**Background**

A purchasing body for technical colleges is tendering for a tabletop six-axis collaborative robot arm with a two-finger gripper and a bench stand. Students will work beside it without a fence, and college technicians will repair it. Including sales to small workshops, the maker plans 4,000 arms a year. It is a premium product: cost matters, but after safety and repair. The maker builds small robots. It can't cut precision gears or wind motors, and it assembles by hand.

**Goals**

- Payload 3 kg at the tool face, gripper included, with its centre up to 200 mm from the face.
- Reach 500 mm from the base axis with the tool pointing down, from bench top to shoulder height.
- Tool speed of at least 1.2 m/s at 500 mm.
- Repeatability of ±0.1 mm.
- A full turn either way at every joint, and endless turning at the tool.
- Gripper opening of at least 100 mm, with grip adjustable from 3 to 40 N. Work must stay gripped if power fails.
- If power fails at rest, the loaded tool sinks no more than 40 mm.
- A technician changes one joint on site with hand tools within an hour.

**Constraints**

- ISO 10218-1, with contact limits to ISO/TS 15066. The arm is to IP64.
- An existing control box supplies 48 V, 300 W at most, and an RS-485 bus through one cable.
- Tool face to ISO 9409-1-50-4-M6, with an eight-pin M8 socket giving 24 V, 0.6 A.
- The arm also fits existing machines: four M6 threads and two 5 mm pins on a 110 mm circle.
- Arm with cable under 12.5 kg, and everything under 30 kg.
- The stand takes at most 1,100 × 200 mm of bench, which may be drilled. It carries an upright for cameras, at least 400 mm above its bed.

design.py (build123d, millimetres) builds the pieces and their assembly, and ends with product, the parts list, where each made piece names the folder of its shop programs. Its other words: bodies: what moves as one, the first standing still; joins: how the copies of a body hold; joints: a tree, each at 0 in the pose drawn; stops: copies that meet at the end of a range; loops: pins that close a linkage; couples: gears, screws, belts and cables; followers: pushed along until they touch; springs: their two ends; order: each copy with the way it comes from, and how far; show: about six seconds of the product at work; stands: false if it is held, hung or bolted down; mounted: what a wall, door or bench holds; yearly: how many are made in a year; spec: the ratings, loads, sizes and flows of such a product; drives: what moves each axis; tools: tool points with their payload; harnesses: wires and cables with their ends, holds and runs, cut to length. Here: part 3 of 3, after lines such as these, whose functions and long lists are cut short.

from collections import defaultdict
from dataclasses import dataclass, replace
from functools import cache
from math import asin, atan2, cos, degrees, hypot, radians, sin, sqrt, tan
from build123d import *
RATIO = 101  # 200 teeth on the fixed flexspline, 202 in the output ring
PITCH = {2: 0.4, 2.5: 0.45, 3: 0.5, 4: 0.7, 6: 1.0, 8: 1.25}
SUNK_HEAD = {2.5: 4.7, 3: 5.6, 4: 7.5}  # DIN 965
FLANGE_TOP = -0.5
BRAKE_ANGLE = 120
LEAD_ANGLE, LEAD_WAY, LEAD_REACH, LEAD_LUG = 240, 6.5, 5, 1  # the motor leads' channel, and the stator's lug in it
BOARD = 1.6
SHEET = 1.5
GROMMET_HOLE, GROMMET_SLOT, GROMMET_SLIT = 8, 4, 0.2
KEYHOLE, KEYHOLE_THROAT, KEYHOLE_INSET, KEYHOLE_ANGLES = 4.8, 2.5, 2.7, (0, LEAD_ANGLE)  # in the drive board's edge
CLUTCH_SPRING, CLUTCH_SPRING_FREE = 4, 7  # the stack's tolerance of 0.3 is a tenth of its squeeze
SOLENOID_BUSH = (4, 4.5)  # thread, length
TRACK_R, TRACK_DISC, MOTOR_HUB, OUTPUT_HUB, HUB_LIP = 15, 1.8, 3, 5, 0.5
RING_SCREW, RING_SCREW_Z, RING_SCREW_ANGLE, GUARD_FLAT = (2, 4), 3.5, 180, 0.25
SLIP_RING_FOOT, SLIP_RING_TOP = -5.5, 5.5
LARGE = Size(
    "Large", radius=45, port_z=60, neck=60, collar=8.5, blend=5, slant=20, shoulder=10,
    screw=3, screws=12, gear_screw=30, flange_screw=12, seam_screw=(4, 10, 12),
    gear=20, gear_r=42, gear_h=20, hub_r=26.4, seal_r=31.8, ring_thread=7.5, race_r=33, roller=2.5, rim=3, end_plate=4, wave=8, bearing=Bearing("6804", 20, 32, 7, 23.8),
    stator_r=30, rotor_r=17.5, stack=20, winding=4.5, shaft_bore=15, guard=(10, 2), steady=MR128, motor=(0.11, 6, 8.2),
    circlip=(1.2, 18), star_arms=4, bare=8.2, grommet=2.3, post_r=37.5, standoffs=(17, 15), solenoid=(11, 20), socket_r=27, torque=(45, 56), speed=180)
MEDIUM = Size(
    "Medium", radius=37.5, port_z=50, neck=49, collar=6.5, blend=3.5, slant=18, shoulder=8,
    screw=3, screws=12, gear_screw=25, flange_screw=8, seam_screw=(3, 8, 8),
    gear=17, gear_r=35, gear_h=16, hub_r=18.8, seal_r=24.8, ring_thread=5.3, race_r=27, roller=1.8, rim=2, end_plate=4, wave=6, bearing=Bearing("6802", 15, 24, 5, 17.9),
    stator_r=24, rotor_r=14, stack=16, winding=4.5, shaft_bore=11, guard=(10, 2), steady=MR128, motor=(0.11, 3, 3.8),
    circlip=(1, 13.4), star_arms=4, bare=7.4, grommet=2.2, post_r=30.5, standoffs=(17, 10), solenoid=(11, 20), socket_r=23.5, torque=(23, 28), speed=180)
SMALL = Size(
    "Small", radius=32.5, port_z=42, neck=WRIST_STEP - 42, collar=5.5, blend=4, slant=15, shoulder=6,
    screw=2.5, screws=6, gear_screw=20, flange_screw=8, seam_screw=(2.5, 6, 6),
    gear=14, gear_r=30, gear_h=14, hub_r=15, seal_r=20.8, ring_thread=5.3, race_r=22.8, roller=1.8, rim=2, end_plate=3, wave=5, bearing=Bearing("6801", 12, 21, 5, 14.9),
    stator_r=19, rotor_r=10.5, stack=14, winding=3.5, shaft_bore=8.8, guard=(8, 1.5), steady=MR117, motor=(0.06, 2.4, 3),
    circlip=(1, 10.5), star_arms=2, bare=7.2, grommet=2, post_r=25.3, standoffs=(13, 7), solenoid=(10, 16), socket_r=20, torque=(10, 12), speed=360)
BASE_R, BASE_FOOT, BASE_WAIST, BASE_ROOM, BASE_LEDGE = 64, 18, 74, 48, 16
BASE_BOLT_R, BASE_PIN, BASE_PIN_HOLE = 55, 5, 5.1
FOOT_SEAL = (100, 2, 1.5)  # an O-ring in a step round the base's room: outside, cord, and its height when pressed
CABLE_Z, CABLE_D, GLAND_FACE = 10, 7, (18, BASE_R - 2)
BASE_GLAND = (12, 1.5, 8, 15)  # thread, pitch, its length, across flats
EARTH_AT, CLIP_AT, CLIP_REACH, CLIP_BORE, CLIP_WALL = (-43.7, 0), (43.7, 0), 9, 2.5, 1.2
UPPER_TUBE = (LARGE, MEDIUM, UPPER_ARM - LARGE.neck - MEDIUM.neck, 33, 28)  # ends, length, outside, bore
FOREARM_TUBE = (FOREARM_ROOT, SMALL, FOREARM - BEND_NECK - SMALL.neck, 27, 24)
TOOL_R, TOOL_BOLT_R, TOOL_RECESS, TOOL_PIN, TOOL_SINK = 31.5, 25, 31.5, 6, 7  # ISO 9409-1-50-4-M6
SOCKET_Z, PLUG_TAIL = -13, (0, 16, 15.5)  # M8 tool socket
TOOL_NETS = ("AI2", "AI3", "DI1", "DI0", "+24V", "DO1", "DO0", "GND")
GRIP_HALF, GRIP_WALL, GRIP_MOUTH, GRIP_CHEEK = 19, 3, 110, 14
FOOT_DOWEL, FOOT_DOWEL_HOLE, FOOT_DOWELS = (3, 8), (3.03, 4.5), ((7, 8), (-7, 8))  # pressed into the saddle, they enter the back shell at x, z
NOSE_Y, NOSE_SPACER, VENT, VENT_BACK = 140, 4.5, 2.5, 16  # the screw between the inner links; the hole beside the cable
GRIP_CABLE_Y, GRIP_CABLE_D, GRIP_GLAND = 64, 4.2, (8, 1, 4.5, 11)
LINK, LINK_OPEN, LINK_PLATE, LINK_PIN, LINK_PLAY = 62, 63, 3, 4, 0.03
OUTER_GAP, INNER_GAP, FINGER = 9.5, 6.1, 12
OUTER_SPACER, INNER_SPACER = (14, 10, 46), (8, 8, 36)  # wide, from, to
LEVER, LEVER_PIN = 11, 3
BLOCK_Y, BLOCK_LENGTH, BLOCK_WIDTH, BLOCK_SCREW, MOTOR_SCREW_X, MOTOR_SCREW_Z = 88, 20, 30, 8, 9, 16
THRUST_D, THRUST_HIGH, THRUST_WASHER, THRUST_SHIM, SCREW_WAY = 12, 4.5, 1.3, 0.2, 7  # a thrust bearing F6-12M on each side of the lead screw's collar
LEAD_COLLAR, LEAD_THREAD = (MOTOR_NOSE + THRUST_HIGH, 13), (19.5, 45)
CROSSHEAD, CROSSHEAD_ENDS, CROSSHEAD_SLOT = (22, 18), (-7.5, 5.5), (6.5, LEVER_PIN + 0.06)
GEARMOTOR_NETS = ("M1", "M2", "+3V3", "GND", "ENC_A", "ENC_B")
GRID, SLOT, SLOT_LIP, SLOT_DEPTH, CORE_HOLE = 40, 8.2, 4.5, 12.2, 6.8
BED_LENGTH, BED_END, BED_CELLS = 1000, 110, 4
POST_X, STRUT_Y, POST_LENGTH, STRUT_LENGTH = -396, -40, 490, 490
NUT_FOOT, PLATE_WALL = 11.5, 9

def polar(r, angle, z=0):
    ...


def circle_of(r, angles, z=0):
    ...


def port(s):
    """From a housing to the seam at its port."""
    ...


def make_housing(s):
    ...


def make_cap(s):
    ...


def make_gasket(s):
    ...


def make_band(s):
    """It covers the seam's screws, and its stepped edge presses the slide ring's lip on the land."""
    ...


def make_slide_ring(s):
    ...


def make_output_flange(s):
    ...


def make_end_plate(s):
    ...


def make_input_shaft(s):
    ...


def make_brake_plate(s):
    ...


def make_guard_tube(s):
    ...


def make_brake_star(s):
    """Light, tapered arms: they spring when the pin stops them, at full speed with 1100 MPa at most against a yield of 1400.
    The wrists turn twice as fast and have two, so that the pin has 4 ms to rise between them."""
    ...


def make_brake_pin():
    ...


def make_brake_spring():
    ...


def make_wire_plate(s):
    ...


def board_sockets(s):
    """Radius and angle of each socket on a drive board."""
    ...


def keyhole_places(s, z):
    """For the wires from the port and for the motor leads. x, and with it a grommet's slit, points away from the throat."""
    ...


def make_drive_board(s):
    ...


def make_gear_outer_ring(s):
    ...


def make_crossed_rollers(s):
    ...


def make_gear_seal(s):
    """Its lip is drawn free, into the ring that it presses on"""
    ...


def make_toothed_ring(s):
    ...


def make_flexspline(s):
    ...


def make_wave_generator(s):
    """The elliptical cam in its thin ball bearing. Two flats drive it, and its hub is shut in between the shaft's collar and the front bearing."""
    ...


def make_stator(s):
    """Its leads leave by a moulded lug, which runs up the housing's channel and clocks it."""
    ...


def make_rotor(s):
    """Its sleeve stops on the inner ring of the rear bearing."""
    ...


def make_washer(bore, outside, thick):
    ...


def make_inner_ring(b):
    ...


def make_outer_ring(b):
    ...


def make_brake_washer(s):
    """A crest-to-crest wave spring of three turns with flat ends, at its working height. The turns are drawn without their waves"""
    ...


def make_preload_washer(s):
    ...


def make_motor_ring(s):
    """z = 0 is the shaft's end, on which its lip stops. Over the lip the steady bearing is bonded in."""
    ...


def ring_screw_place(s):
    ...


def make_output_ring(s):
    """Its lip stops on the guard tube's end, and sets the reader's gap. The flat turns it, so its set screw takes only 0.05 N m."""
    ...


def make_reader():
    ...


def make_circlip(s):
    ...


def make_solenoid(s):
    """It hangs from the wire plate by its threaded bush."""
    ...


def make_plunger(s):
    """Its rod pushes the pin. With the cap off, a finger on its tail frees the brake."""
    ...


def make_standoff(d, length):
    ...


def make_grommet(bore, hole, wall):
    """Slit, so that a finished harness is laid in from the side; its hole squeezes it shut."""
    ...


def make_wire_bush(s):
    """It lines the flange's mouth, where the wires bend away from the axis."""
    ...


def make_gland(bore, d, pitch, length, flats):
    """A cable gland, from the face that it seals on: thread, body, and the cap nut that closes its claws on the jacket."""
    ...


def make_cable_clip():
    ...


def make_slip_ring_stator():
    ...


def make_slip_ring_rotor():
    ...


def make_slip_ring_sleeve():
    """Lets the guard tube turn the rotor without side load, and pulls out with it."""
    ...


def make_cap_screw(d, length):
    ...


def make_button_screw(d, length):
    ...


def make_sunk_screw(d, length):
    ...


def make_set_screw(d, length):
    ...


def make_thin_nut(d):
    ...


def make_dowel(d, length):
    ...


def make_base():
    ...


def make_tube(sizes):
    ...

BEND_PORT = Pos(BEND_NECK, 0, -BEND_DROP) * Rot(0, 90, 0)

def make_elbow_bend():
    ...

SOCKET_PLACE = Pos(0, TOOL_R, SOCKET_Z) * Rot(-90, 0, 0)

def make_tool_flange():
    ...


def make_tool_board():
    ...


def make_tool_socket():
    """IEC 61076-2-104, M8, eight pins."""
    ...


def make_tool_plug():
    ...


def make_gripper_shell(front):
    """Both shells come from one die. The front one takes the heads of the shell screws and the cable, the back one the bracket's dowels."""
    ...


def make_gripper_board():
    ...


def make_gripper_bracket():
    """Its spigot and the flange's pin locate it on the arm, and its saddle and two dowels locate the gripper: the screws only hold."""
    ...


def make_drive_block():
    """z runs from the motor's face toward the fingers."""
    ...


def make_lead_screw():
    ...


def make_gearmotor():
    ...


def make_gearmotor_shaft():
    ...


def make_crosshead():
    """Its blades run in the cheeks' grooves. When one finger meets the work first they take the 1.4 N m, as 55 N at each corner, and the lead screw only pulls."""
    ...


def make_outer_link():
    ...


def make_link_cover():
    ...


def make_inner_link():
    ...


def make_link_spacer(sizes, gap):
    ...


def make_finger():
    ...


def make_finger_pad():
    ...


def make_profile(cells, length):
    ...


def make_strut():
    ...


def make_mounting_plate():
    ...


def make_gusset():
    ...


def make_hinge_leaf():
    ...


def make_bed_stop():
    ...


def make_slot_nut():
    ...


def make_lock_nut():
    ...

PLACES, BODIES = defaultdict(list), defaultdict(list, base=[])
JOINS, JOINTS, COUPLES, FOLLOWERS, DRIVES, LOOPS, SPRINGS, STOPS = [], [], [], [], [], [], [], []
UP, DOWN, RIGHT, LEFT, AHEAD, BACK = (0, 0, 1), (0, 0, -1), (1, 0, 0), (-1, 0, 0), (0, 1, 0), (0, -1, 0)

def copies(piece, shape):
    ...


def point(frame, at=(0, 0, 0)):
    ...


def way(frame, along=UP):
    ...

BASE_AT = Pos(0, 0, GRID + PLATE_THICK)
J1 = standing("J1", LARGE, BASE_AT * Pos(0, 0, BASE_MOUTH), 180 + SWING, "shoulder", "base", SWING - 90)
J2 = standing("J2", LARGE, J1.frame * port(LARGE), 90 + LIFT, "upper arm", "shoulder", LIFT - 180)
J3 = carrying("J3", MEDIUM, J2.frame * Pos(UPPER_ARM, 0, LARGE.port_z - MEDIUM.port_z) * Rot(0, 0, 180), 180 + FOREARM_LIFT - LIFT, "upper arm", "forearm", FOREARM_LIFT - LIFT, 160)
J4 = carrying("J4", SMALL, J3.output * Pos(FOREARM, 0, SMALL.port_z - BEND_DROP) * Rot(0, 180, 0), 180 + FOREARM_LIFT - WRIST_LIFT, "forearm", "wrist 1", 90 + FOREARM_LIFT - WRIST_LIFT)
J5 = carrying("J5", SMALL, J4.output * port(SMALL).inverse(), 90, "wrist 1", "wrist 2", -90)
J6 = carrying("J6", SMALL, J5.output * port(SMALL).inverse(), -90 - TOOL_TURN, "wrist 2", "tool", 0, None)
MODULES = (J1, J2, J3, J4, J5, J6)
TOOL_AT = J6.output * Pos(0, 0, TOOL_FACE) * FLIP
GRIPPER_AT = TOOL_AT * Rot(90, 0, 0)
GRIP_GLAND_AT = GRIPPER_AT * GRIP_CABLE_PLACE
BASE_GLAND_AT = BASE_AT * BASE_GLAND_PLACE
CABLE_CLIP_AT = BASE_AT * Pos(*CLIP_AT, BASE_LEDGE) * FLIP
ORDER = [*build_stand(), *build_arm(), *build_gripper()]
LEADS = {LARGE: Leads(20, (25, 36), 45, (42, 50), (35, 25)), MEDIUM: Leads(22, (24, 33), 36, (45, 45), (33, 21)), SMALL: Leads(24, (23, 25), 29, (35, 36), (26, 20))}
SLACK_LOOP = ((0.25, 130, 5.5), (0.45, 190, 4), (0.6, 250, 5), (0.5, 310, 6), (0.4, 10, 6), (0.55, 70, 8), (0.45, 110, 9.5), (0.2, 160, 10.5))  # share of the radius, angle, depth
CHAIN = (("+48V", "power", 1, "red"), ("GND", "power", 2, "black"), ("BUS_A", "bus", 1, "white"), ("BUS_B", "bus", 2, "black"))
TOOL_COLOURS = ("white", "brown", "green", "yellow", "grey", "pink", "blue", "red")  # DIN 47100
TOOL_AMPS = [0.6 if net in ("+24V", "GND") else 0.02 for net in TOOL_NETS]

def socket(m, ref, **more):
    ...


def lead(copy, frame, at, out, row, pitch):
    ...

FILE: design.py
def hold(frame, at=(0, 0, 0), **more):
    return {"at": point(frame, at), "along": way(frame), **more}


def twisted(*via):
    return {"via": list(via), "cover": "twisted"}


def harness(name, after, *parts, **more):
    return {"name": name, "after": after, "runs": [run for part in parts for run in part.get("runs", ())],
            **{kind: {key: value for part in parts for key, value in part.get(kind, {}).items()} for kind in ("ends", "holds")}, **more}


def chain_wires(first, last, gauge, amps, plus="+48V"):
    """Power and bus between two ends, each a pair of plugs ("in", "out") or a unit with four leads."""
    pin = lambda end, plug, k, n: f"{end} {plug}.{k}" if end in ("in", "out") else f"{end}.{n}"
    size = lambda plug, colour: (f"AWG{gauge} PTFE flex {colour}", amps) if plug == "power" else (f"AWG28 PTFE flex {colour}", 0.06)
    return [[plus if n == 1 else net, pin(first, plug, k, n), pin(last, plug, k, n), *size(plug, colour)] for n, (net, plug, k, colour) in enumerate(CHAIN, 1)]


def by_the_axis(m, end, **when):
    """From the grommet on the axis in two bows to the power and bus sockets."""
    s, refs = m.size, {f"{end} power": "J2", f"{end} bus": "J4"}
    bow = lambda r, angle: point(m.frame, polar(r / 2, angle, s.plate_z + 0.45 * s.socket_r))
    grommet = hold(m.frame, (0, 0, s.plate_z + SHEET / 2), by=m.copy["wire grommet"], **when)
    return {"ends": {name: socket(m, ref, fitted_in_place=True, **when) for name, ref in refs.items()}, "holds": {end: grommet},
            "runs": [twisted(end, free, bow(*board_sockets(s)[ref]), name) for (name, ref), free in zip(refs.items(), LEADS[s].axis)]}


def by_the_port(m, end, **when):
    """Finished plugs come in through the port, over the board; the wires are laid into the keyhole, and its slit grommet is pushed in round them."""
    s, refs = m.size, {f"{end} power": "J1", f"{end} bus": "J3"}
    grommet = hold(m.frame * keyhole_places(s, s.board_z + BOARD / 2)[0], by=m.port_grommet, after=m.port_grommet)
    return {"ends": {name: socket(m, ref, **when) for name, ref in refs.items()}, "holds": {end: grommet},
            "runs": [twisted(end, free, name) for name, free in zip(refs, LEADS[s].port)]}


def through_shaft(m):
    """Up the guard tube, from the output flange."""
    s = m.size
    return [point(m.frame, (0, 0, z)) for z in (s.flange_foot - 2, s.seat, s.board_z)]


def in_port(m):
    return point(m.frame * port(m.size))


def slack_loop(m):
    """A full, open turn round the axis of m's port, from the flange toward the grommet: it winds up like a clock spring, and shares the twist with the stretch in the shaft."""
    s = m.size
    return [point(m.frame * port(s), polar(share * s.radius, angle, s.flange_foot - under)) for share, angle, under in SLACK_LOOP]


def pigtail(m, first, last, free, points, *power):
    """The wires through the shaft of m. They are threaded and tested with that joint on the bench, and hang from its flange with their plugs on,
    so that a joint is changed by unplugging under its neighbour's cap. In the shaft they lie loose and slack, and wind round each other either way."""
    side = lambda at, end: by_the_axis(at, end) if at is m else by_the_port(at, end, after=f"@{last.name}")
    return harness(f"{first.name} to {last.name}", m.copy["slide ring"], side(first, "out"), side(last, "in"), {"runs": [["out", free, *points, "in"]]},
                   wires=chain_wires("out", "in", *power))


def upper_arm_lead():
    return harness("J2 to J3", "Upper arm tube-1", by_the_port(J2, "out"), by_the_port(J3, "in", after="@J3"),
                   {"runs": [twisted("out", 215, in_port(J2), in_port(J3), "in")]}, wires=chain_wires("out", "in", 20, 6.3))


def motor_leads(m):
    """They leave the channel under the deck, and climb behind the fence to a grommet in the board's edge."""
    s, leads, frame = m.size, LEADS[m.size], m.frame * Rot(0, 0, LEAD_ANGLE)
    ends = {"motor": lead(m.copy["stator"], frame, (s.stator_r + LEAD_LUG, 0, s.stator_top + s.winding / 2), RIGHT, AHEAD, 1.5),
            "plug": socket(m, "J5", fitted_in_place=True, after=m.lead_grommet)}
    grommet = hold(m.frame * keyhole_places(s, s.board_z + BOARD / 2)[1], by=m.lead_grommet, after=m.lead_grommet)
    run = ["motor", leads.motor[0], point(frame, (s.board_r - 2, 0, s.deck + 2)), "grommet", leads.motor[1], "plug"]
    return harness(f"{m.name} motor leads", m.copy["stator"], {"ends": ends, "holds": {"grommet": grommet}, "runs": [run]},
                   wires=[[net, f"motor.{k}", f"plug.{k}", f"AWG{leads.gauge} PTFE {colour}", s.motor[1]] for k, (net, colour) in enumerate(zip("UVW", ("yellow", "green", "blue")), 1)])


def brake_leads(m):
    s, frame = m.size, m.frame * Rot(0, 0, BRAKE_ANGLE) * Pos(m.size.pin_r, 0, m.size.plate_z - 3) * Rot(0, 0, 135)
    ends = {"coil": lead(m.copy["brake solenoid"], frame, (s.solenoid[0] / 2, 0, 0), RIGHT, AHEAD, 1), "plug": socket(m, "J6")}
    return harness(f"{m.name} brake leads", f"@{m.name} wire plate", {"ends": ends, "runs": [["coil", LEADS[s].brake, "plug"]]},
                   wires=[["+48V_AUX", "coil.1", "plug.1", "AWG28 PTFE red", 0.13], ["BRAKE", "coil.2", "plug.2", "AWG28 PTFE black", 0.13]])


def base_cable():
    # The cable runs on for 6 m to the control box; only its first stretch is drawn
    pair = {"by": "Mini-Fit 2x2", "at": point(BASE_AT, (0, 4, CABLE_Z)), "row": RIGHT}
    cores = [[net, k, k, f"{colour} {0.75 if plug == 'power' else 0.14} mm2", 6.3 if plug == "power" else 0.06] for k, (net, plug, _, colour) in zip("1234", CHAIN)]
    ends = {"box": {"by": "open", "at": [185, 260, CABLE_D / 2], "out": [-0.28, -0.96, 0]},
            "strip": {"by": "strip", "at": point(BASE_GLAND_AT, (0, 0, -26)), "along": BACK},
            "plug": {**pair, "out": AHEAD, "mates": "Base to J1.plug", "fitted_in_place": True},
            "earth": {"on": "Earth screw-1", "by": "ring M3", "at": point(BASE_AT, (*EARTH_AT, BASE_LEDGE)), "out": RIGHT, "row": DOWN, "after": "Earth screw-1"}}
    runs = [["box", 315, [145, 190, 28], [100, 165, 58], [25, 138, 68], "gland", 36, "strip"], ["strip", 21, "plug"], ["strip", 60, "earth"]]
    clip = {"by": "Cable clip-1", "at": point(CABLE_CLIP_AT, (-CLIP_REACH, 0, CLIP_BORE / 2 + CLIP_WALL)), "along": AHEAD}
    riser = {"ends": {"plug": {**pair, "out": BACK, "mates": "Base cable.plug"}}, "holds": {"clip": clip},
             "runs": [twisted("plug", 70, "clip"), ["clip", 205, *through_shaft(J1), "in"]]}
    return [harness("Base cable", "Base cable gland-1", {"ends": ends, "holds": {"gland": hold(BASE_GLAND_AT, (0, 0, 10), by="Base cable gland-1")}, "runs": runs},
                    cables=[{"kind": "3x0.75 + 2x0.14 screened cable", "d": CABLE_D, "from": "box", "to": "strip", "cores": [*cores, ["PE", "5", "5", "green-yellow 0.75 mm2", 0]]}],
                    wires=[*chain_wires("strip", "plug", 18, 6.3), ["PE", "strip.5", "earth.1", "0.75 mm2 green-yellow"]]),
            harness("Base to J1", "Cable clip-1", riser, by_the_axis(J1, "in", after="@J1"), wires=chain_wires("plug", "in", 20, 6.3))]


def slip_ring_leads():
    frame, turning = J6.frame * Pos(0, 0, SMALL.plate_z), J6.output * Pos(0, 0, SMALL.plate_z)
    loop = [point(J6.output, polar(r, angle, z)) for r, angle, z in ((12, 170, -13), (22, 215, -14))]
    rotor = {"ends": {"ring": lead("Slip ring rotor-1", turning, (0, 0, SLIP_RING_FOOT - 7), DOWN, RIGHT, 0.9),
                      "board": {"board": "Tool board-1", "ref": "J1", "fitted_in_place": True}},
             "runs": [["ring", 130, *through_shaft(J6)[1::-1], *loop, "board"]]}
    stator = {"ends": {"ring": lead("Slip ring stator-1", frame, (0, 0, SLIP_RING_TOP), UP, AHEAD, 0.9), "board": socket(J6, "J7")}, "runs": [["ring", 40, "board"]]}
    return [harness("Slip ring stator leads", "@slip ring", stator, wires=chain_wires("board", "ring", 28, 0.4, "+48V_AUX")),
            harness("Slip ring rotor leads", "@J6", rotor, wires=chain_wires("ring", "board", 28, 0.4))]


def tool_wiring():
    socket_at, pins = J6.output * SOCKET_PLACE, list(enumerate(zip(TOOL_NETS, TOOL_COLOURS, TOOL_AMPS), 1))
    inside = {"ends": {"socket": lead("Tool socket-1", socket_at, (0, 0, -5), DOWN, RIGHT, 0.8), "board": {"board": "Tool board-1", "ref": "J2"}}, "runs": [["socket", 22, "board"]]}
    sag = [point(GRIPPER_AT, at) for at in ((30, 35, 25), (35, 70, -12), (12, 100, -25), (-32, 98, -24), (-57, 78, -12))]
    service_loop = [point(GRIPPER_AT, at) for at in ((-17, 80, -9), (-19, 82, 0), (-19, 58, -1))]  # long enough to plug in with the lid 50 off
    cable = {"ends": {"plug": {"on": "Tool socket-1", "drawn": "Tool plug-1", "by": "M8 8", "at": point(socket_at, PLUG_TAIL), "out": way(socket_at, AHEAD), "after": "Tool plug-1"},
                      "strip": {"by": "strip", "at": point(GRIP_GLAND_AT, (0, 0, -6)), "along": way(GRIP_GLAND_AT, DOWN), "body": "tool"},
                      "board": {"board": "Gripper board-1", "ref": "J1", "fitted_in_place": True}},
             "holds": {"gland": hold(GRIP_GLAND_AT, (0, 0, 7), by="Gripper cable gland-1")},
             "runs": [["plug", 262, *sag, "gland", 13, "strip"], ["strip", 70, *service_loop, "board"]]}
    motor = {"ends": {"motor": lead("Gripper gearmotor-1", GRIPPER_AT, (11, BLOCK_Y - 43, 0), RIGHT, UP, 0.8), "board": {"board": "Gripper board-1", "ref": "J2"}}, "runs": [["motor", 27, "board"]]}
    return [harness("Tool socket leads", "Tool socket-1", inside, wires=[[net, f"socket.{k}", f"board.{k}", f"AWG30 PTFE {colour}", amps] for k, (net, colour, amps) in pins]),
            harness("Gripper cable", "@gripper works", cable, wires=[[net, f"strip.{k}", f"board.{k}", f"AWG28 {colour}", amps] for k, (net, colour, amps) in pins],
                    cables=[{"kind": "8x0.08 cable", "d": GRIP_CABLE_D, "from": "plug", "to": "strip", "cores": [[net, str(k), str(k), colour, amps] for k, (net, colour, amps) in pins]}]),
            harness("Gear motor leads", "@gripper works", motor,
                    wires=[[net, f"motor.{k}", f"board.{k}", f"AWG28 {colour}", 0.6 if k < 3 else 0.02] for k, (net, colour) in enumerate(zip(GEARMOTOR_NETS, TOOL_COLOURS), 1)])]


HARNESSES = [
    *[leads(m) for m in MODULES for leads in (motor_leads, brake_leads)], *base_cable(),
    pigtail(J2, J1, J2, 285, [*slack_loop(J1)[::-1], *through_shaft(J2)], 22, 6.3), upper_arm_lead(),
    pigtail(J3, J3, J4, 330, [*through_shaft(J3)[::-1], point(J3.output * BEND_PORT), in_port(J4)], 22, 3, "+48V_WRIST>+48V"),
    pigtail(J4, J4, J5, 220, [*through_shaft(J4)[::-1], *slack_loop(J5)], 24, 3),
    pigtail(J5, J5, J6, 220, [*through_shaft(J5)[::-1], *slack_loop(J6)], 24, 3),
    *slip_ring_leads(), *tool_wiring()]

# ================================================================ list of pieces
BRIGHT, GREY, BLUE = "aluminium", "#6a6b6e paint", "#93b9d6 plastic"


def made(material, finish, **more):
    return {"material": material, "finish": finish, **more}

def bought(name, material, finish, grams, **more):
    return {"bought": name, "material": material, "finish": finish, "grams": grams, **more}


def thread(d, place, start, end, male=False, pitch=None):
    return {"male": male, "d": d, "pitch": pitch or PITCH[d], "from": point(place, (0, 0, start)), "to": point(place, (0, 0, end))}


def sunk_screw(d, length):
    return bought(f"DIN 965 M{d}x{length} countersunk Torx screw", "steel", "stainless steel", round(d * d * (length + 1) / 170, 1),
                  threads=[thread(d, Location(), (d - SUNK_HEAD[d]) / 2, -length, True)])


def standoff(d, length):
    return bought(f"hexagon standoff M{d}x{length}, male and female", "brass", "nickel", round(length * d / 18, 1),
                  threads=[thread(d, Location(), 0, -6, True), thread(d, Location(), length, length - 5.5)])


def gland(d, pitch, length, flats, material, finish, grams):
    return bought(f"cable gland M{d}x{pitch} with strain relief, IP68", material, finish, grams, threads=[thread(d, Location(), 0, -length, True, pitch)])


def module_pieces(s, gear_grams, motor_grams, ring_grams, brake_newtons):
    """Gear, motor and encoder rings are sold to the arm maker's outside sizes. The three gears are rated 52, 31 and 10 N m, and 191, 143 and 70 for a moment.
    The hardened star slips dry between bronze plates. At a friction of 0.15 to 0.35 that is 62 to 144, 35 to 81 and 15 to 36 N m at the joint:
    over its peak torque, and under what its gear bears."""
    gear = f"strain wave reducer, high-torque hollow hat type with crossed roller bearing, size {s.gear}, {RATIO}:1"
    motor = f"frameless servo motor {2 * s.stator_r} x {s.stack}, 18 slots, 16 poles, 48 V, {s.motor[0] * s.motor[2]:.2f} N m at {s.motor[2]} A peak"
    solenoid = f"push solenoid actuator {s.solenoid[0]} x {s.solenoid[1]} with cone pole, holds at 12 V 1.5 W, pulls in at 48 V"
    steady = f"ball bearing {s.steady.name}-ZZ, {s.steady.bore} x {s.steady.outside} x {s.steady.width}"
    track = f"nonius encoder ring magnet {2 * TRACK_R}, 32 pole pairs, on a steel hub"
    ring_threads = [thread(s.screw, p, 0, s.ring_thread) for p in circle_of(s.flange_screw_r, range(0, 360, 360 // s.screws), FLANGE_TOP)]
    pieces = {
        "housing": made("aluminium A380", GREY), "cap": made("PC-ABS", BLUE),
        "cap gasket": made("foam", "black rubber"), "seam band": made("rubber NBR", "black rubber"), "slide ring": made("PTFE", "white plastic", flexible=True),
        "output flange": made("steel C45", "blackened steel"), "end plate": made("steel C45", "blackened steel"), "guard tube": made("aluminium 6063-T6", BRIGHT),
        "input shaft": made("alloy steel 42CrMo4", "steel"), "brake star": made("alloy steel 42CrMo4", "steel"), "brake plate": made("phosphor bronze", "bronze"),
        "wire plate": made("aluminium 5052-H32", BRIGHT), "drive board": made("FR4", "green"),
        "gear outer ring": bought(gear, "steel", "steel", gear_grams[0]), "crossed rollers": bought(gear, "steel", "chrome", gear_grams[1]),
        "toothed ring": bought(gear, "steel", "steel", gear_grams[2], threads=ring_threads), "flexspline": bought(gear, "steel", "blackened steel", gear_grams[3]),
        # teeth, rollers and the generator's balls lie inside the bought unit and are drawn as plain rings
        "wave generator": bought(gear, "steel", "steel", gear_grams[4]), "gear seal": bought(gear, "rubber NBR", "black rubber", 2),
        "stator": bought(motor, "steel", "copper", motor_grams[0]), "rotor": bought(motor, "steel", "nickel", motor_grams[1]),
        "bearing inner ring": {"bought": f"BEARING {s.bearing.name}"}, "bearing outer ring": {"bought": f"BEARING {s.bearing.name}"},  # sealed: they keep the grease in
        "circlip": bought(f"DIN 471 circlip {s.brake_d}x{s.circlip[0]}", "spring steel", "blackened steel", 0.6, flexible=True),
        "steady inner ring": bought(steady, "steel", "steel", 0.4), "steady outer ring": bought(steady, "steel", "steel", 0.6),
        "brake wave washer": bought(f"crest-to-crest wave spring washer {s.brake_d + 1}x{s.brake_d + 6}, {CLUTCH_SPRING_FREE} free, {brake_newtons} N at {CLUTCH_SPRING}",
                                    "spring steel", "blackened steel", round(s.brake_d / 5, 1), flexible=True),
        "bearing wave washer": bought(f"wave spring washer for a {s.bearing.outside} bore, 30 N", "spring steel", "blackened steel", 0.3, flexible=True),
        "brake solenoid": bought(solenoid, "steel", "zinc steel", 9, threads=[thread(SOLENOID_BUSH[0], Pos(0, 0, s.solenoid[1]), 0, SOLENOID_BUSH[1], True)]),
        "solenoid plunger": bought(solenoid, "steel", "steel", 1.8),
        "motor encoder ring": bought(f"{track}, bore {s.brake_d}", "steel", "dark grey plastic", ring_grams),
        "output encoder ring": bought(f"{track}, bore {s.steady.bore}, tapped", "steel", "dark grey plastic", 12, threads=[thread(RING_SCREW[0], ring_screw_place(s), 0, -RING_SCREW[1])]),
        "wire bush": bought(f"flanged nylon bush for a {s.guard_bore:g} hole", "PA6", "white plastic", 0.1),
        "wire grommet": bought(f"slit grommet {s.grommet} x {GROMMET_HOLE}", "rubber", "black rubber", 0.3),
        "edge grommet": bought(f"slit grommet {s.grommet} x {KEYHOLE}", "rubber", "black rubber", 0.15),
        "standoff": standoff(s.screw, s.standoffs[0]), "cap standoff": standoff(s.screw, s.standoffs[1]),
        "gear screw": {"bought": f"ISO4762 M{s.screw}x{s.gear_screw}"}, "flange screw": {"bought": f"ISO4762 M{s.screw}x{s.flange_screw}"},
        "cap screw": bought(f"button head sealing screw M{s.screw}x6", "stainless steel", "stainless steel", 0.5, threads=[thread(s.screw, Location(), 0, -6, True)]),
        "seam screw": sunk_screw(*s.seam_screw[:2])}
    return {f"{s.name} {kind}": piece for kind, piece in pieces.items()}


SLIP_RING = "capsule slip ring 8 x 11, 4 circuits, 1 A"
READER_CHIP = "iC-MU absolute magnetic nonius encoder chip"
GEARMOTOR = "planetary gear motor 22 mm, 24 V 0.6 A, 21:1, 250 rpm, with encoder"
THRUST_BEARING = "thrust ball bearing F6-12M, 6 x 12 x 4.5"
PIECES = {
    **module_pieces(LARGE, (280, 20, 125, 58, 90), (310, 101), 14, 180),
    **module_pieces(MEDIUM, (165, 8, 87, 30, 50), (155, 54), 11, 130),
    **module_pieces(SMALL, (115, 7, 60, 22, 28), (85, 26), 10, 70),
    "Brake pin": made("bolt steel 23MnB4", "blackened steel"), "Brake spring": made("spring steel", "steel"),
    "Motor encoder reader": bought(READER_CHIP, "epoxy", "black plastic", 0.07),
    "Output encoder reader": bought(READER_CHIP, "epoxy", "black plastic", 0.07),
    "Slip ring stator": bought(SLIP_RING, "PA6", "black plastic", 3), "Slip ring rotor": bought(SLIP_RING, "PA6", "brass", 1),
    "Slip ring sleeve": bought("silicone sleeve 3.7 x 5.1 x 6", "silicone", "white plastic", 0.1),
    "Encoder set screw": {"bought": "ISO4026 M2x4"}, "Solenoid nut": {"bought": "ISO4035 M4"},
    "Base": made("aluminium 6061-T6", BRIGHT), "Upper arm tube": made("aluminium 6061-T6", BRIGHT), "Forearm tube": made("aluminium 6061-T6", BRIGHT),
    "Elbow bend": made("aluminium A356", GREY), "Tool flange": made("aluminium 6061-T6", BRIGHT), "Tool board": made("FR4", "green"),
    "Base cable gland": gland(*BASE_GLAND, "brass", "nickel", 17), "Cable clip": bought(f"P-clip {CLIP_BORE}, for M3", "PA6", "black plastic", 0.3), "Clip screw": {"bought": "ISO4762 M3x8"},
    "Base screw": {"bought": "ISO4762 M6x30"}, "Base dowel": {"bought": "ISO2338 5x12"}, "Foot seal": bought("O-ring 96x2", "rubber NBR", "black rubber", 1.2), "Earth screw": {"bought": "ISO4762 M3x6"},
    "Tool board screw": {"bought": "ISO7380 M2.5x6"}, "Tool dowel": {"bought": "ISO2338 6x10"},
    "Tool socket": bought("M8 panel connector, 8 pins, with leads", "brass", "nickel", 5, threads=[thread(8, Location(), 0, -5, True, 0.5), thread(8, Location(), 2, 9, True, 1)]),
    "Tool plug": bought("M8 angled cable plug, 8 pins", "TPU", "black plastic", 6, threads=[thread(8, Location(), 2, 9, False, 1)]),
    "Gripper bracket": made("aluminium 6061-T6", BRIGHT), "Foot dowel": {"bought": "ISO2338 3x8"},
    "Gripper front shell": made("aluminium A380", "#d6d6d3 paint"), "Gripper back shell": made("aluminium A380", "#d6d6d3 paint"),
    "Drive block": made("aluminium 6061-T6", BRIGHT), "Gripper board": made("FR4", "green"),
    "Lead screw": made("stainless steel 303", "stainless steel", threads=[thread(6, Location(), *LEAD_THREAD, True)]),
    "Crosshead": made("brass C360", "brass", threads=[thread(6, Rot(-90, 0, 0), *CROSSHEAD_ENDS)]),
    "Outer link": made("aluminium 5052-H32", BRIGHT), "Inner link": made("aluminium 5052-H32", "black anodised"), "Link cover": made("ABS", "black plastic"),
    "Outer link spacer": made("ABS", "black plastic"), "Inner link spacer": made("ABS", "black plastic"),
    "Finger": made("aluminium 6061-T6", BRIGHT), "Finger pad": made("rubber EPDM", "black rubber"),
    "Gripper gearmotor": bought(GEARMOTOR, "steel", "steel", 118, threads=[thread(2, Pos(x, 0), 0, -5) for x in (MOTOR_SCREW_X, -MOTOR_SCREW_X)]),
    "Gripper gearmotor shaft": bought(GEARMOTOR, "steel", "steel", 1.3),
    "Thrust bearing balls": bought(THRUST_BEARING, "steel", "steel", 1.3), "Thrust bearing washer": bought(THRUST_BEARING, "steel", "steel", 0.8),
    "Thrust shim": bought(f"DIN 988 shim washer 6x{THRUST_D}x{THRUST_SHIM}", "steel", "steel", 0.1), "Gripper cable gland": gland(*GRIP_GLAND, "PA6", "black plastic", 1.5),
    "Pivot pin": {"bought": "ISO2338 4x36"}, "Outer knuckle pin": {"bought": "ISO2338 4x24"}, "Inner knuckle pin": {"bought": "ISO2338 4x18"}, "Lever pin": {"bought": "ISO2338 3x24"},
    "Set screw": {"bought": "ISO4026 M3x3"}, "Gearmotor screw": {"bought": "ISO4762 M2x20"}, "Gripper board screw": {"bought": "ISO4762 M2x4"},
    "Nose spacer": bought(f"round spacer {NOSE_SPACER} x {2 * GRIP_CHEEK}, tapped M3", "brass", "nickel", 2.3, threads=[thread(3, Location(), 0, 2 * GRIP_CHEEK)]), "Nose screw": sunk_screw(3, 10),
    "Block screw": sunk_screw(3, 8), "Shell screw": sunk_screw(3, 25), "Lug screw": {"bought": "ISO7380 M4x8"}, "Bracket screw": {"bought": "ISO7380 M6x10"},
    "Bed": made("aluminium 6063-T6", BRIGHT), "Post": made("aluminium 6063-T6", BRIGHT), "Strut": made("aluminium 6063-T6", BRIGHT),
    "Mounting plate": made("aluminium 6061-T6", BRIGHT),
    "Gusset": bought("die-cast profile bracket 180 x 180 x 80, slot 8", "aluminium", "#8c8d8a paint", 780),
    "Hinge leaf": bought("die-cast profile hinge leaf 80 x 40, slot 8", "zinc", "#8c8d8a paint", 210),
    "Bed stop": bought("profile stop plate 44 x 20 x 5, slot 8", "aluminium", BRIGHT, 11),
    "Slot nut": bought("T-slot nut M8, slot 8", "steel", "zinc steel", 11, threads=[thread(8, Location(), -SLOT_LIP, -NUT_FOOT)]),
    "Stand screw": {"bought": "ISO7380 M8x16"}, "Plate screw": {"bought": "ISO4762 M8x20"},
    "Hinge sleeve": bought("spacer sleeve 8.4 x 14 x 64", "steel", "zinc steel", 49),
    "Hinge bolt": {"bought": "ISO7380 M8x90"}, "Hinge nut": {"bought": "ISO7040 M8"},
}

if __name__ == "__main__":
    assembly = Compound(children=[
        *copies("Large housing", make_housing(LARGE)),  # Large housing
        *copies("Large cap", make_cap(LARGE)),  # Large cap
        *copies("Large cap gasket", make_gasket(LARGE)),  # Large cap gasket
        *copies("Large seam band", make_band(LARGE)),  # Large seam band
        *copies("Large slide ring", make_slide_ring(LARGE)),  # Large slide ring
        *copies("Large output flange", make_output_flange(LARGE)),  # Large output flange
        *copies("Large end plate", make_end_plate(LARGE)),  # Large end plate
        *copies("Large guard tube", make_guard_tube(LARGE)),  # Large guard tube
        *copies("Large input shaft", make_input_shaft(LARGE)),  # Large input shaft
        *copies("Large brake star", make_brake_star(LARGE)),  # Large brake star
        *copies("Large wire plate", make_wire_plate(LARGE)),  # Large wire plate
        *copies("Large drive board", make_drive_board(LARGE)),  # Large drive board
        *copies("Large gear outer ring", make_gear_outer_ring(LARGE)),  # Large gear outer ring
        *copies("Large crossed rollers", make_crossed_rollers(LARGE)),  # Large crossed rollers
        *copies("Large toothed ring", make_toothed_ring(LARGE)),  # Large toothed ring
        *copies("Large flexspline", make_flexspline(LARGE)),  # Large flexspline
        *copies("Large wave generator", make_wave_generator(LARGE)),  # Large wave generator
        *copies("Large gear seal", make_gear_seal(LARGE)),  # Large gear seal
        *copies("Large stator", make_stator(LARGE)),  # Large stator
        *copies("Large rotor", make_rotor(LARGE)),  # Large rotor
        *copies("Large bearing inner ring", make_inner_ring(LARGE.bearing)),  # Large bearing inner ring
        *copies("Large bearing outer ring", make_outer_ring(LARGE.bearing)),  # Large bearing outer ring
        *copies("Large circlip", make_circlip(LARGE)),  # Large circlip
        *copies("Large brake plate", make_brake_plate(LARGE)),  # Large brake plate
        *copies("Large brake wave washer", make_brake_washer(LARGE)),  # Large brake wave washer
        *copies("Large bearing wave washer", make_preload_washer(LARGE)),  # Large bearing wave washer
        *copies("Large brake solenoid", make_solenoid(LARGE)),  # Large brake solenoid
        *copies("Large solenoid plunger", make_plunger(LARGE)),  # Large solenoid plunger
        *copies("Large motor encoder ring", make_motor_ring(LARGE)),  # Large motor encoder ring
        *copies("Large output encoder ring", make_output_ring(LARGE)),  # Large output encoder ring
        *copies("Large wire bush", make_wire_bush(LARGE)),  # Large wire bush
        *copies("Large wire grommet", make_grommet(LARGE.grommet, GROMMET_HOLE, SHEET)),  # Large wire grommet
        *copies("Large edge grommet", make_grommet(LARGE.grommet, KEYHOLE, BOARD)),  # Large edge grommet
        *copies("Large standoff", make_standoff(LARGE.screw, LARGE.standoffs[0])),  # Large standoff
        *copies("Large cap standoff", make_standoff(LARGE.screw, LARGE.standoffs[1])),  # Large cap standoff
        *copies("Large gear screw", make_cap_screw(LARGE.screw, LARGE.gear_screw)),  # Large gear screw
        *copies("Large flange screw", make_cap_screw(LARGE.screw, LARGE.flange_screw)),  # Large flange screw
        *copies("Large cap screw", make_button_screw(LARGE.screw, 6)),  # Large cap screw
        *copies("Large steady inner ring", make_inner_ring(LARGE.steady)),  # Large steady inner ring
        *copies("Large steady outer ring", make_outer_ring(LARGE.steady)),  # Large steady outer ring
        *copies("Large seam screw", make_sunk_screw(*LARGE.seam_screw[:2])),  # Large seam screw
        *copies("Medium housing", make_housing(MEDIUM)),  # Medium housing
        *copies("Medium cap", make_cap(MEDIUM)),  # Medium cap
        *copies("Medium cap gasket", make_gasket(MEDIUM)),  # Medium cap gasket
        *copies("Medium seam band", make_band(MEDIUM)),  # Medium seam band
        *copies("Medium slide ring", make_slide_ring(MEDIUM)),  # Medium slide ring
        *copies("Medium output flange", make_output_flange(MEDIUM)),  # Medium output flange
        *copies("Medium end plate", make_end_plate(MEDIUM)),  # Medium end plate
        *copies("Medium guard tube", make_guard_tube(MEDIUM)),  # Medium guard tube
        *copies("Medium input shaft", make_input_shaft(MEDIUM)),  # Medium input shaft
        *copies("Medium brake star", make_brake_star(MEDIUM)),  # Medium brake star
        *copies("Medium wire plate", make_wire_plate(MEDIUM)),  # Medium wire plate
        *copies("Medium drive board", make_drive_board(MEDIUM)),  # Medium drive board
        *copies("Medium gear outer ring", make_gear_outer_ring(MEDIUM)),  # Medium gear outer ring
        *copies("Medium crossed rollers", make_crossed_rollers(MEDIUM)),  # Medium crossed rollers
        *copies("Medium toothed ring", make_toothed_ring(MEDIUM)),  # Medium toothed ring
        *copies("Medium flexspline", make_flexspline(MEDIUM)),  # Medium flexspline
        *copies("Medium wave generator", make_wave_generator(MEDIUM)),  # Medium wave generator
        *copies("Medium gear seal", make_gear_seal(MEDIUM)),  # Medium gear seal
        *copies("Medium stator", make_stator(MEDIUM)),  # Medium stator
        *copies("Medium rotor", make_rotor(MEDIUM)),  # Medium rotor
        *copies("Medium bearing inner ring", make_inner_ring(MEDIUM.bearing)),  # Medium bearing inner ring
        *copies("Medium bearing outer ring", make_outer_ring(MEDIUM.bearing)),  # Medium bearing outer ring
        *copies("Medium circlip", make_circlip(MEDIUM)),  # Medium circlip
        *copies("Medium brake plate", make_brake_plate(MEDIUM)),  # Medium brake plate
        *copies("Medium brake wave washer", make_brake_washer(MEDIUM)),  # Medium brake wave washer
        *copies("Medium bearing wave washer", make_preload_washer(MEDIUM)),  # Medium bearing wave washer
        *copies("Medium brake solenoid", make_solenoid(MEDIUM)),  # Medium brake solenoid
        *copies("Medium solenoid plunger", make_plunger(MEDIUM)),  # Medium solenoid plunger
        *copies("Medium motor encoder ring", make_motor_ring(MEDIUM)),  # Medium motor encoder ring
        *copies("Medium output encoder ring", make_output_ring(MEDIUM)),  # Medium output encoder ring
        *copies("Medium wire bush", make_wire_bush(MEDIUM)),  # Medium wire bush
        *copies("Medium wire grommet", make_grommet(MEDIUM.grommet, GROMMET_HOLE, SHEET)),  # Medium wire grommet
        *copies("Medium edge grommet", make_grommet(MEDIUM.grommet, KEYHOLE, BOARD)),  # Medium edge grommet
        *copies("Medium standoff", make_standoff(MEDIUM.screw, MEDIUM.standoffs[0])),  # Medium standoff
        *copies("Medium cap standoff", make_standoff(MEDIUM.screw, MEDIUM.standoffs[1])),  # Medium cap standoff
        *copies("Medium gear screw", make_cap_screw(MEDIUM.screw, MEDIUM.gear_screw)),  # Medium gear screw
        *copies("Medium flange screw", make_cap_screw(MEDIUM.screw, MEDIUM.flange_screw)),  # Medium flange screw
        *copies("Medium cap screw", make_button_screw(MEDIUM.screw, 6)),  # Medium cap screw
        *copies("Medium steady inner ring", make_inner_ring(MEDIUM.steady)),  # Medium steady inner ring
        *copies("Medium steady outer ring", make_outer_ring(MEDIUM.steady)),  # Medium steady outer ring
        *copies("Medium seam screw", make_sunk_screw(*MEDIUM.seam_screw[:2])),  # Medium seam screw
        *copies("Small housing", make_housing(SMALL)),  # Small housing
        *copies("Small cap", make_cap(SMALL)),  # Small cap
        *copies("Small cap gasket", make_gasket(SMALL)),  # Small cap gasket
        *copies("Small seam band", make_band(SMALL)),  # Small seam band
        *copies("Small slide ring", make_slide_ring(SMALL)),  # Small slide ring
        *copies("Small output flange", make_output_flange(SMALL)),  # Small output flange
        *copies("Small end plate", make_end_plate(SMALL)),  # Small end plate
        *copies("Small guard tube", make_guard_tube(SMALL)),  # Small guard tube
        *copies("Small input shaft", make_input_shaft(SMALL)),  # Small input shaft
        *copies("Small brake star", make_brake_star(SMALL)),  # Small brake star
        *copies("Small wire plate", make_wire_plate(SMALL)),  # Small wire plate
        *copies("Small drive board", make_drive_board(SMALL)),  # Small drive board
        *copies("Small gear outer ring", make_gear_outer_ring(SMALL)),  # Small gear outer ring
        *copies("Small crossed rollers", make_crossed_rollers(SMALL)),  # Small crossed rollers
        *copies("Small toothed ring", make_toothed_ring(SMALL)),  # Small toothed ring
        *copies("Small flexspline", make_flexspline(SMALL)),  # Small flexspline
        *copies("Small wave generator", make_wave_generator(SMALL)),  # Small wave generator
        *copies("Small gear seal", make_gear_seal(SMALL)),  # Small gear seal
        *copies("Small stator", make_stator(SMALL)),  # Small stator
        *copies("Small rotor", make_rotor(SMALL)),  # Small rotor
        *copies("Small bearing inner ring", make_inner_ring(SMALL.bearing)),  # Small bearing inner ring
        *copies("Small bearing outer ring", make_outer_ring(SMALL.bearing)),  # Small bearing outer ring
        *copies("Small circlip", make_circlip(SMALL)),  # Small circlip
        *copies("Small brake plate", make_brake_plate(SMALL)),  # Small brake plate
        *copies("Small brake wave washer", make_brake_washer(SMALL)),  # Small brake wave washer
        *copies("Small bearing wave washer", make_preload_washer(SMALL)),  # Small bearing wave washer
        *copies("Small brake solenoid", make_solenoid(SMALL)),  # Small brake solenoid
        *copies("Small solenoid plunger", make_plunger(SMALL)),  # Small solenoid plunger
        *copies("Small motor encoder ring", make_motor_ring(SMALL)),  # Small motor encoder ring
        *copies("Small output encoder ring", make_output_ring(SMALL)),  # Small output encoder ring
        *copies("Small wire bush", make_wire_bush(SMALL)),  # Small wire bush
        *copies("Small wire grommet", make_grommet(SMALL.grommet, GROMMET_HOLE, SHEET)),  # Small wire grommet
        *copies("Small edge grommet", make_grommet(SMALL.grommet, KEYHOLE, BOARD)),  # Small edge grommet
        *copies("Small standoff", make_standoff(SMALL.screw, SMALL.standoffs[0])),  # Small standoff
        *copies("Small cap standoff", make_standoff(SMALL.screw, SMALL.standoffs[1])),  # Small cap standoff
        *copies("Small gear screw", make_cap_screw(SMALL.screw, SMALL.gear_screw)),  # Small gear screw
        *copies("Small flange screw", make_cap_screw(SMALL.screw, SMALL.flange_screw)),  # Small flange screw
        *copies("Small cap screw", make_button_screw(SMALL.screw, 6)),  # Small cap screw
        *copies("Small steady inner ring", make_inner_ring(SMALL.steady)),  # Small steady inner ring
        *copies("Small steady outer ring", make_outer_ring(SMALL.steady)),  # Small steady outer ring
        *copies("Small seam screw", make_sunk_screw(*SMALL.seam_screw[:2])),  # Small seam screw
        *copies("Brake pin", make_brake_pin()),  # Brake pin
        *copies("Brake spring", make_brake_spring()),  # Brake spring
        *copies("Slip ring stator", make_slip_ring_stator()),  # Slip ring stator
        *copies("Slip ring rotor", make_slip_ring_rotor()),  # Slip ring rotor
        *copies("Slip ring sleeve", make_slip_ring_sleeve()),  # Slip ring sleeve
        *copies("Encoder set screw", make_set_screw(*RING_SCREW)),  # Encoder set screw
        *copies("Solenoid nut", make_thin_nut(SOLENOID_BUSH[0])),  # Solenoid nut
        *copies("Base", make_base()),  # Base
        *copies("Elbow bend", make_elbow_bend()),  # Elbow bend
        *copies("Tool flange", make_tool_flange()),  # Tool flange
        *copies("Tool board", make_tool_board()),  # Tool board
        *copies("Tool socket", make_tool_socket()),  # Tool socket
        *copies("Tool plug", make_tool_plug()),  # Tool plug
        *copies("Motor encoder reader", make_reader()),  # Motor encoder reader
        *copies("Output encoder reader", make_reader()),  # Output encoder reader
        *copies("Upper arm tube", make_tube(UPPER_TUBE)),  # Upper arm tube
        *copies("Forearm tube", make_tube(FOREARM_TUBE)),  # Forearm tube
        *copies("Base cable gland", make_gland(CABLE_D, *BASE_GLAND)),  # Base cable gland
        *copies("Cable clip", make_cable_clip()),  # Cable clip
        *copies("Clip screw", make_cap_screw(3, 8)),  # Clip screw
        *copies("Base screw", make_cap_screw(6, 30)),  # Base screw
        *copies("Base dowel", make_dowel(BASE_PIN, 12)),  # Base dowel
        *copies("Foot seal", make_washer(FOOT_SEAL[0] - 2 * FOOT_SEAL[1], FOOT_SEAL[0], FOOT_SEAL[2])),  # Foot seal
        *copies("Earth screw", make_cap_screw(3, 6)),  # Earth screw
        *copies("Tool board screw", make_button_screw(2.5, 6)),  # Tool board screw
        *copies("Tool dowel", make_dowel(TOOL_PIN, 10)),  # Tool dowel
        *copies("Gripper front shell", make_gripper_shell(front=True)),  # Gripper front shell
        *copies("Gripper back shell", make_gripper_shell(front=False)),  # Gripper back shell
        *copies("Gripper bracket", make_gripper_bracket()),  # Gripper bracket
        *copies("Gripper board", make_gripper_board()),  # Gripper board
        *copies("Drive block", make_drive_block()),  # Drive block
        *copies("Lead screw", make_lead_screw()),  # Lead screw
        *copies("Crosshead", make_crosshead()),  # Crosshead
        *copies("Outer link", make_outer_link()),  # Outer link
        *copies("Inner link", make_inner_link()),  # Inner link
        *copies("Link cover", make_link_cover()),  # Link cover
        *copies("Finger", make_finger()),  # Finger
        *copies("Finger pad", make_finger_pad()),  # Finger pad
        *copies("Outer link spacer", make_link_spacer(OUTER_SPACER, OUTER_GAP)),  # Outer link spacer
        *copies("Inner link spacer", make_link_spacer(INNER_SPACER, INNER_GAP)),  # Inner link spacer
        *copies("Gripper gearmotor", make_gearmotor()),  # Gripper gearmotor
        *copies("Gripper gearmotor shaft", make_gearmotor_shaft()),  # Gripper gearmotor shaft
        *copies("Thrust bearing balls", make_washer(6, THRUST_D - 0.2, THRUST_HIGH - THRUST_WASHER - 0.03)),  # Thrust bearing balls
        *copies("Thrust bearing washer", make_washer(6.2, THRUST_D, THRUST_WASHER)),  # Thrust bearing washer
        *copies("Thrust shim", make_washer(6.1, THRUST_D - 0.1, THRUST_SHIM)),  # Thrust shim
        *copies("Foot dowel", make_dowel(*FOOT_DOWEL)),  # Foot dowel
        *copies("Gripper cable gland", make_gland(GRIP_CABLE_D, *GRIP_GLAND)),  # Gripper cable gland
        *copies("Pivot pin", make_dowel(LINK_PIN, 36)),  # Pivot pin
        *copies("Outer knuckle pin", make_dowel(LINK_PIN, 24)),  # Outer knuckle pin
        *copies("Inner knuckle pin", make_dowel(LINK_PIN, 18)),  # Inner knuckle pin
        *copies("Lever pin", make_dowel(LEVER_PIN, 24)),  # Lever pin
        *copies("Set screw", make_set_screw(3, 3)),  # Set screw
        *copies("Gearmotor screw", make_cap_screw(2, 20)),  # Gearmotor screw
        *copies("Gripper board screw", make_cap_screw(2, 4)),  # Gripper board screw
        *copies("Block screw", make_sunk_screw(3, 8)),  # Block screw
        *copies("Nose spacer", make_washer(3, NOSE_SPACER, 2 * GRIP_CHEEK)),  # Nose spacer
        *copies("Nose screw", make_sunk_screw(3, 10)),  # Nose screw
        *copies("Shell screw", make_sunk_screw(3, 25)),  # Shell screw
        *copies("Lug screw", make_button_screw(4, 8)),  # Lug screw
        *copies("Bracket screw", make_button_screw(6, 10)),  # Bracket screw
        *copies("Bed", make_profile(BED_CELLS, BED_LENGTH)),  # Bed
        *copies("Post", make_profile(BED_CELLS, POST_LENGTH)),  # Post
        *copies("Strut", make_strut()),  # Strut
        *copies("Mounting plate", make_mounting_plate()),  # Mounting plate
        *copies("Gusset", make_gusset()),  # Gusset
        *copies("Hinge leaf", make_hinge_leaf()),  # Hinge leaf
        *copies("Bed stop", make_bed_stop()),  # Bed stop
        *copies("Slot nut", make_slot_nut()),  # Slot nut
        *copies("Stand screw", make_button_screw(8, 16)),  # Stand screw
        *copies("Plate screw", make_cap_screw(8, 20)),  # Plate screw
        *copies("Hinge sleeve", make_washer(8.4, 14, 2 * GRID - 16)),  # Hinge sleeve
        *copies("Hinge bolt", make_button_screw(8, 90)),  # Hinge bolt
        *copies("Hinge nut", make_lock_nut()),  # Hinge nut
    ])

product = {
    "name": "Six-axis collaborative robot arm, 3 kg, with two-finger gripper and stand",
    "yearly": 4000,
    "pieces": {name: piece if "bought" in piece else {"folder": name.lower().replace(" ", "_"), **piece} for name, piece in PIECES.items()},
    "bodies": dict(BODIES), "joins": JOINS, "joints": JOINTS, "stops": STOPS, "loops": LOOPS, "couples": COUPLES, "followers": FOLLOWERS,
    "springs": SPRINGS, "drives": DRIVES,
    "tools": [{"on": "Tool flange-1", "at": point(TOOL_AT), "payload_kg": 3}],  # the gripper counts toward it; with its centre over 200 from the face the allowance falls
    "harnesses": HARNESSES, "order": ORDER,
    "stands": False, "mounted": ["Bed-1"],  # with a payload it would tip: the bed is bolted to the bench by its lower slots
    "show": [
        {"move": {"grip": 2400, "J2": 8, "J3": -2, "J4": 6}, "seconds": 1.2},
        {"move": {"J1": -6, "J2": -4, "J3": 0, "J4": -4, "J6": 15}, "seconds": 0.8},
        {"move": {"grip": 1300}, "seconds": 0.6},
        {"move": {"J2": 32, "J3": -22, "J4": 10}, "seconds": 0.9},
        {"move": {"J1": -42, "J2": 22, "J3": -18, "J4": 4, "J5": 35, "J6": 90}, "seconds": 1.2},
        {"move": {"J2": -2, "J3": -4, "J4": -6, "J5": 0, "J6": 180}, "seconds": 0.9},
        {"move": {"grip": 2400}, "seconds": 0.6},
        {"move": {"J1": 0, "J2": 0, "J3": 0, "J4": 0, "J6": 0, "grip": 0}, "seconds": 1.2}],
    # The arm weighs 11 kg with its 6 m cable; the gripper's 0.65 kg and the stand's 15.5 kg are estimates.
    "spec": {"grams": 27150, "volts": 48, "watts": 300, "mates": [["Tool flange-1", "PCD 50"], ["Base-1", "PCD 110"]]},
}
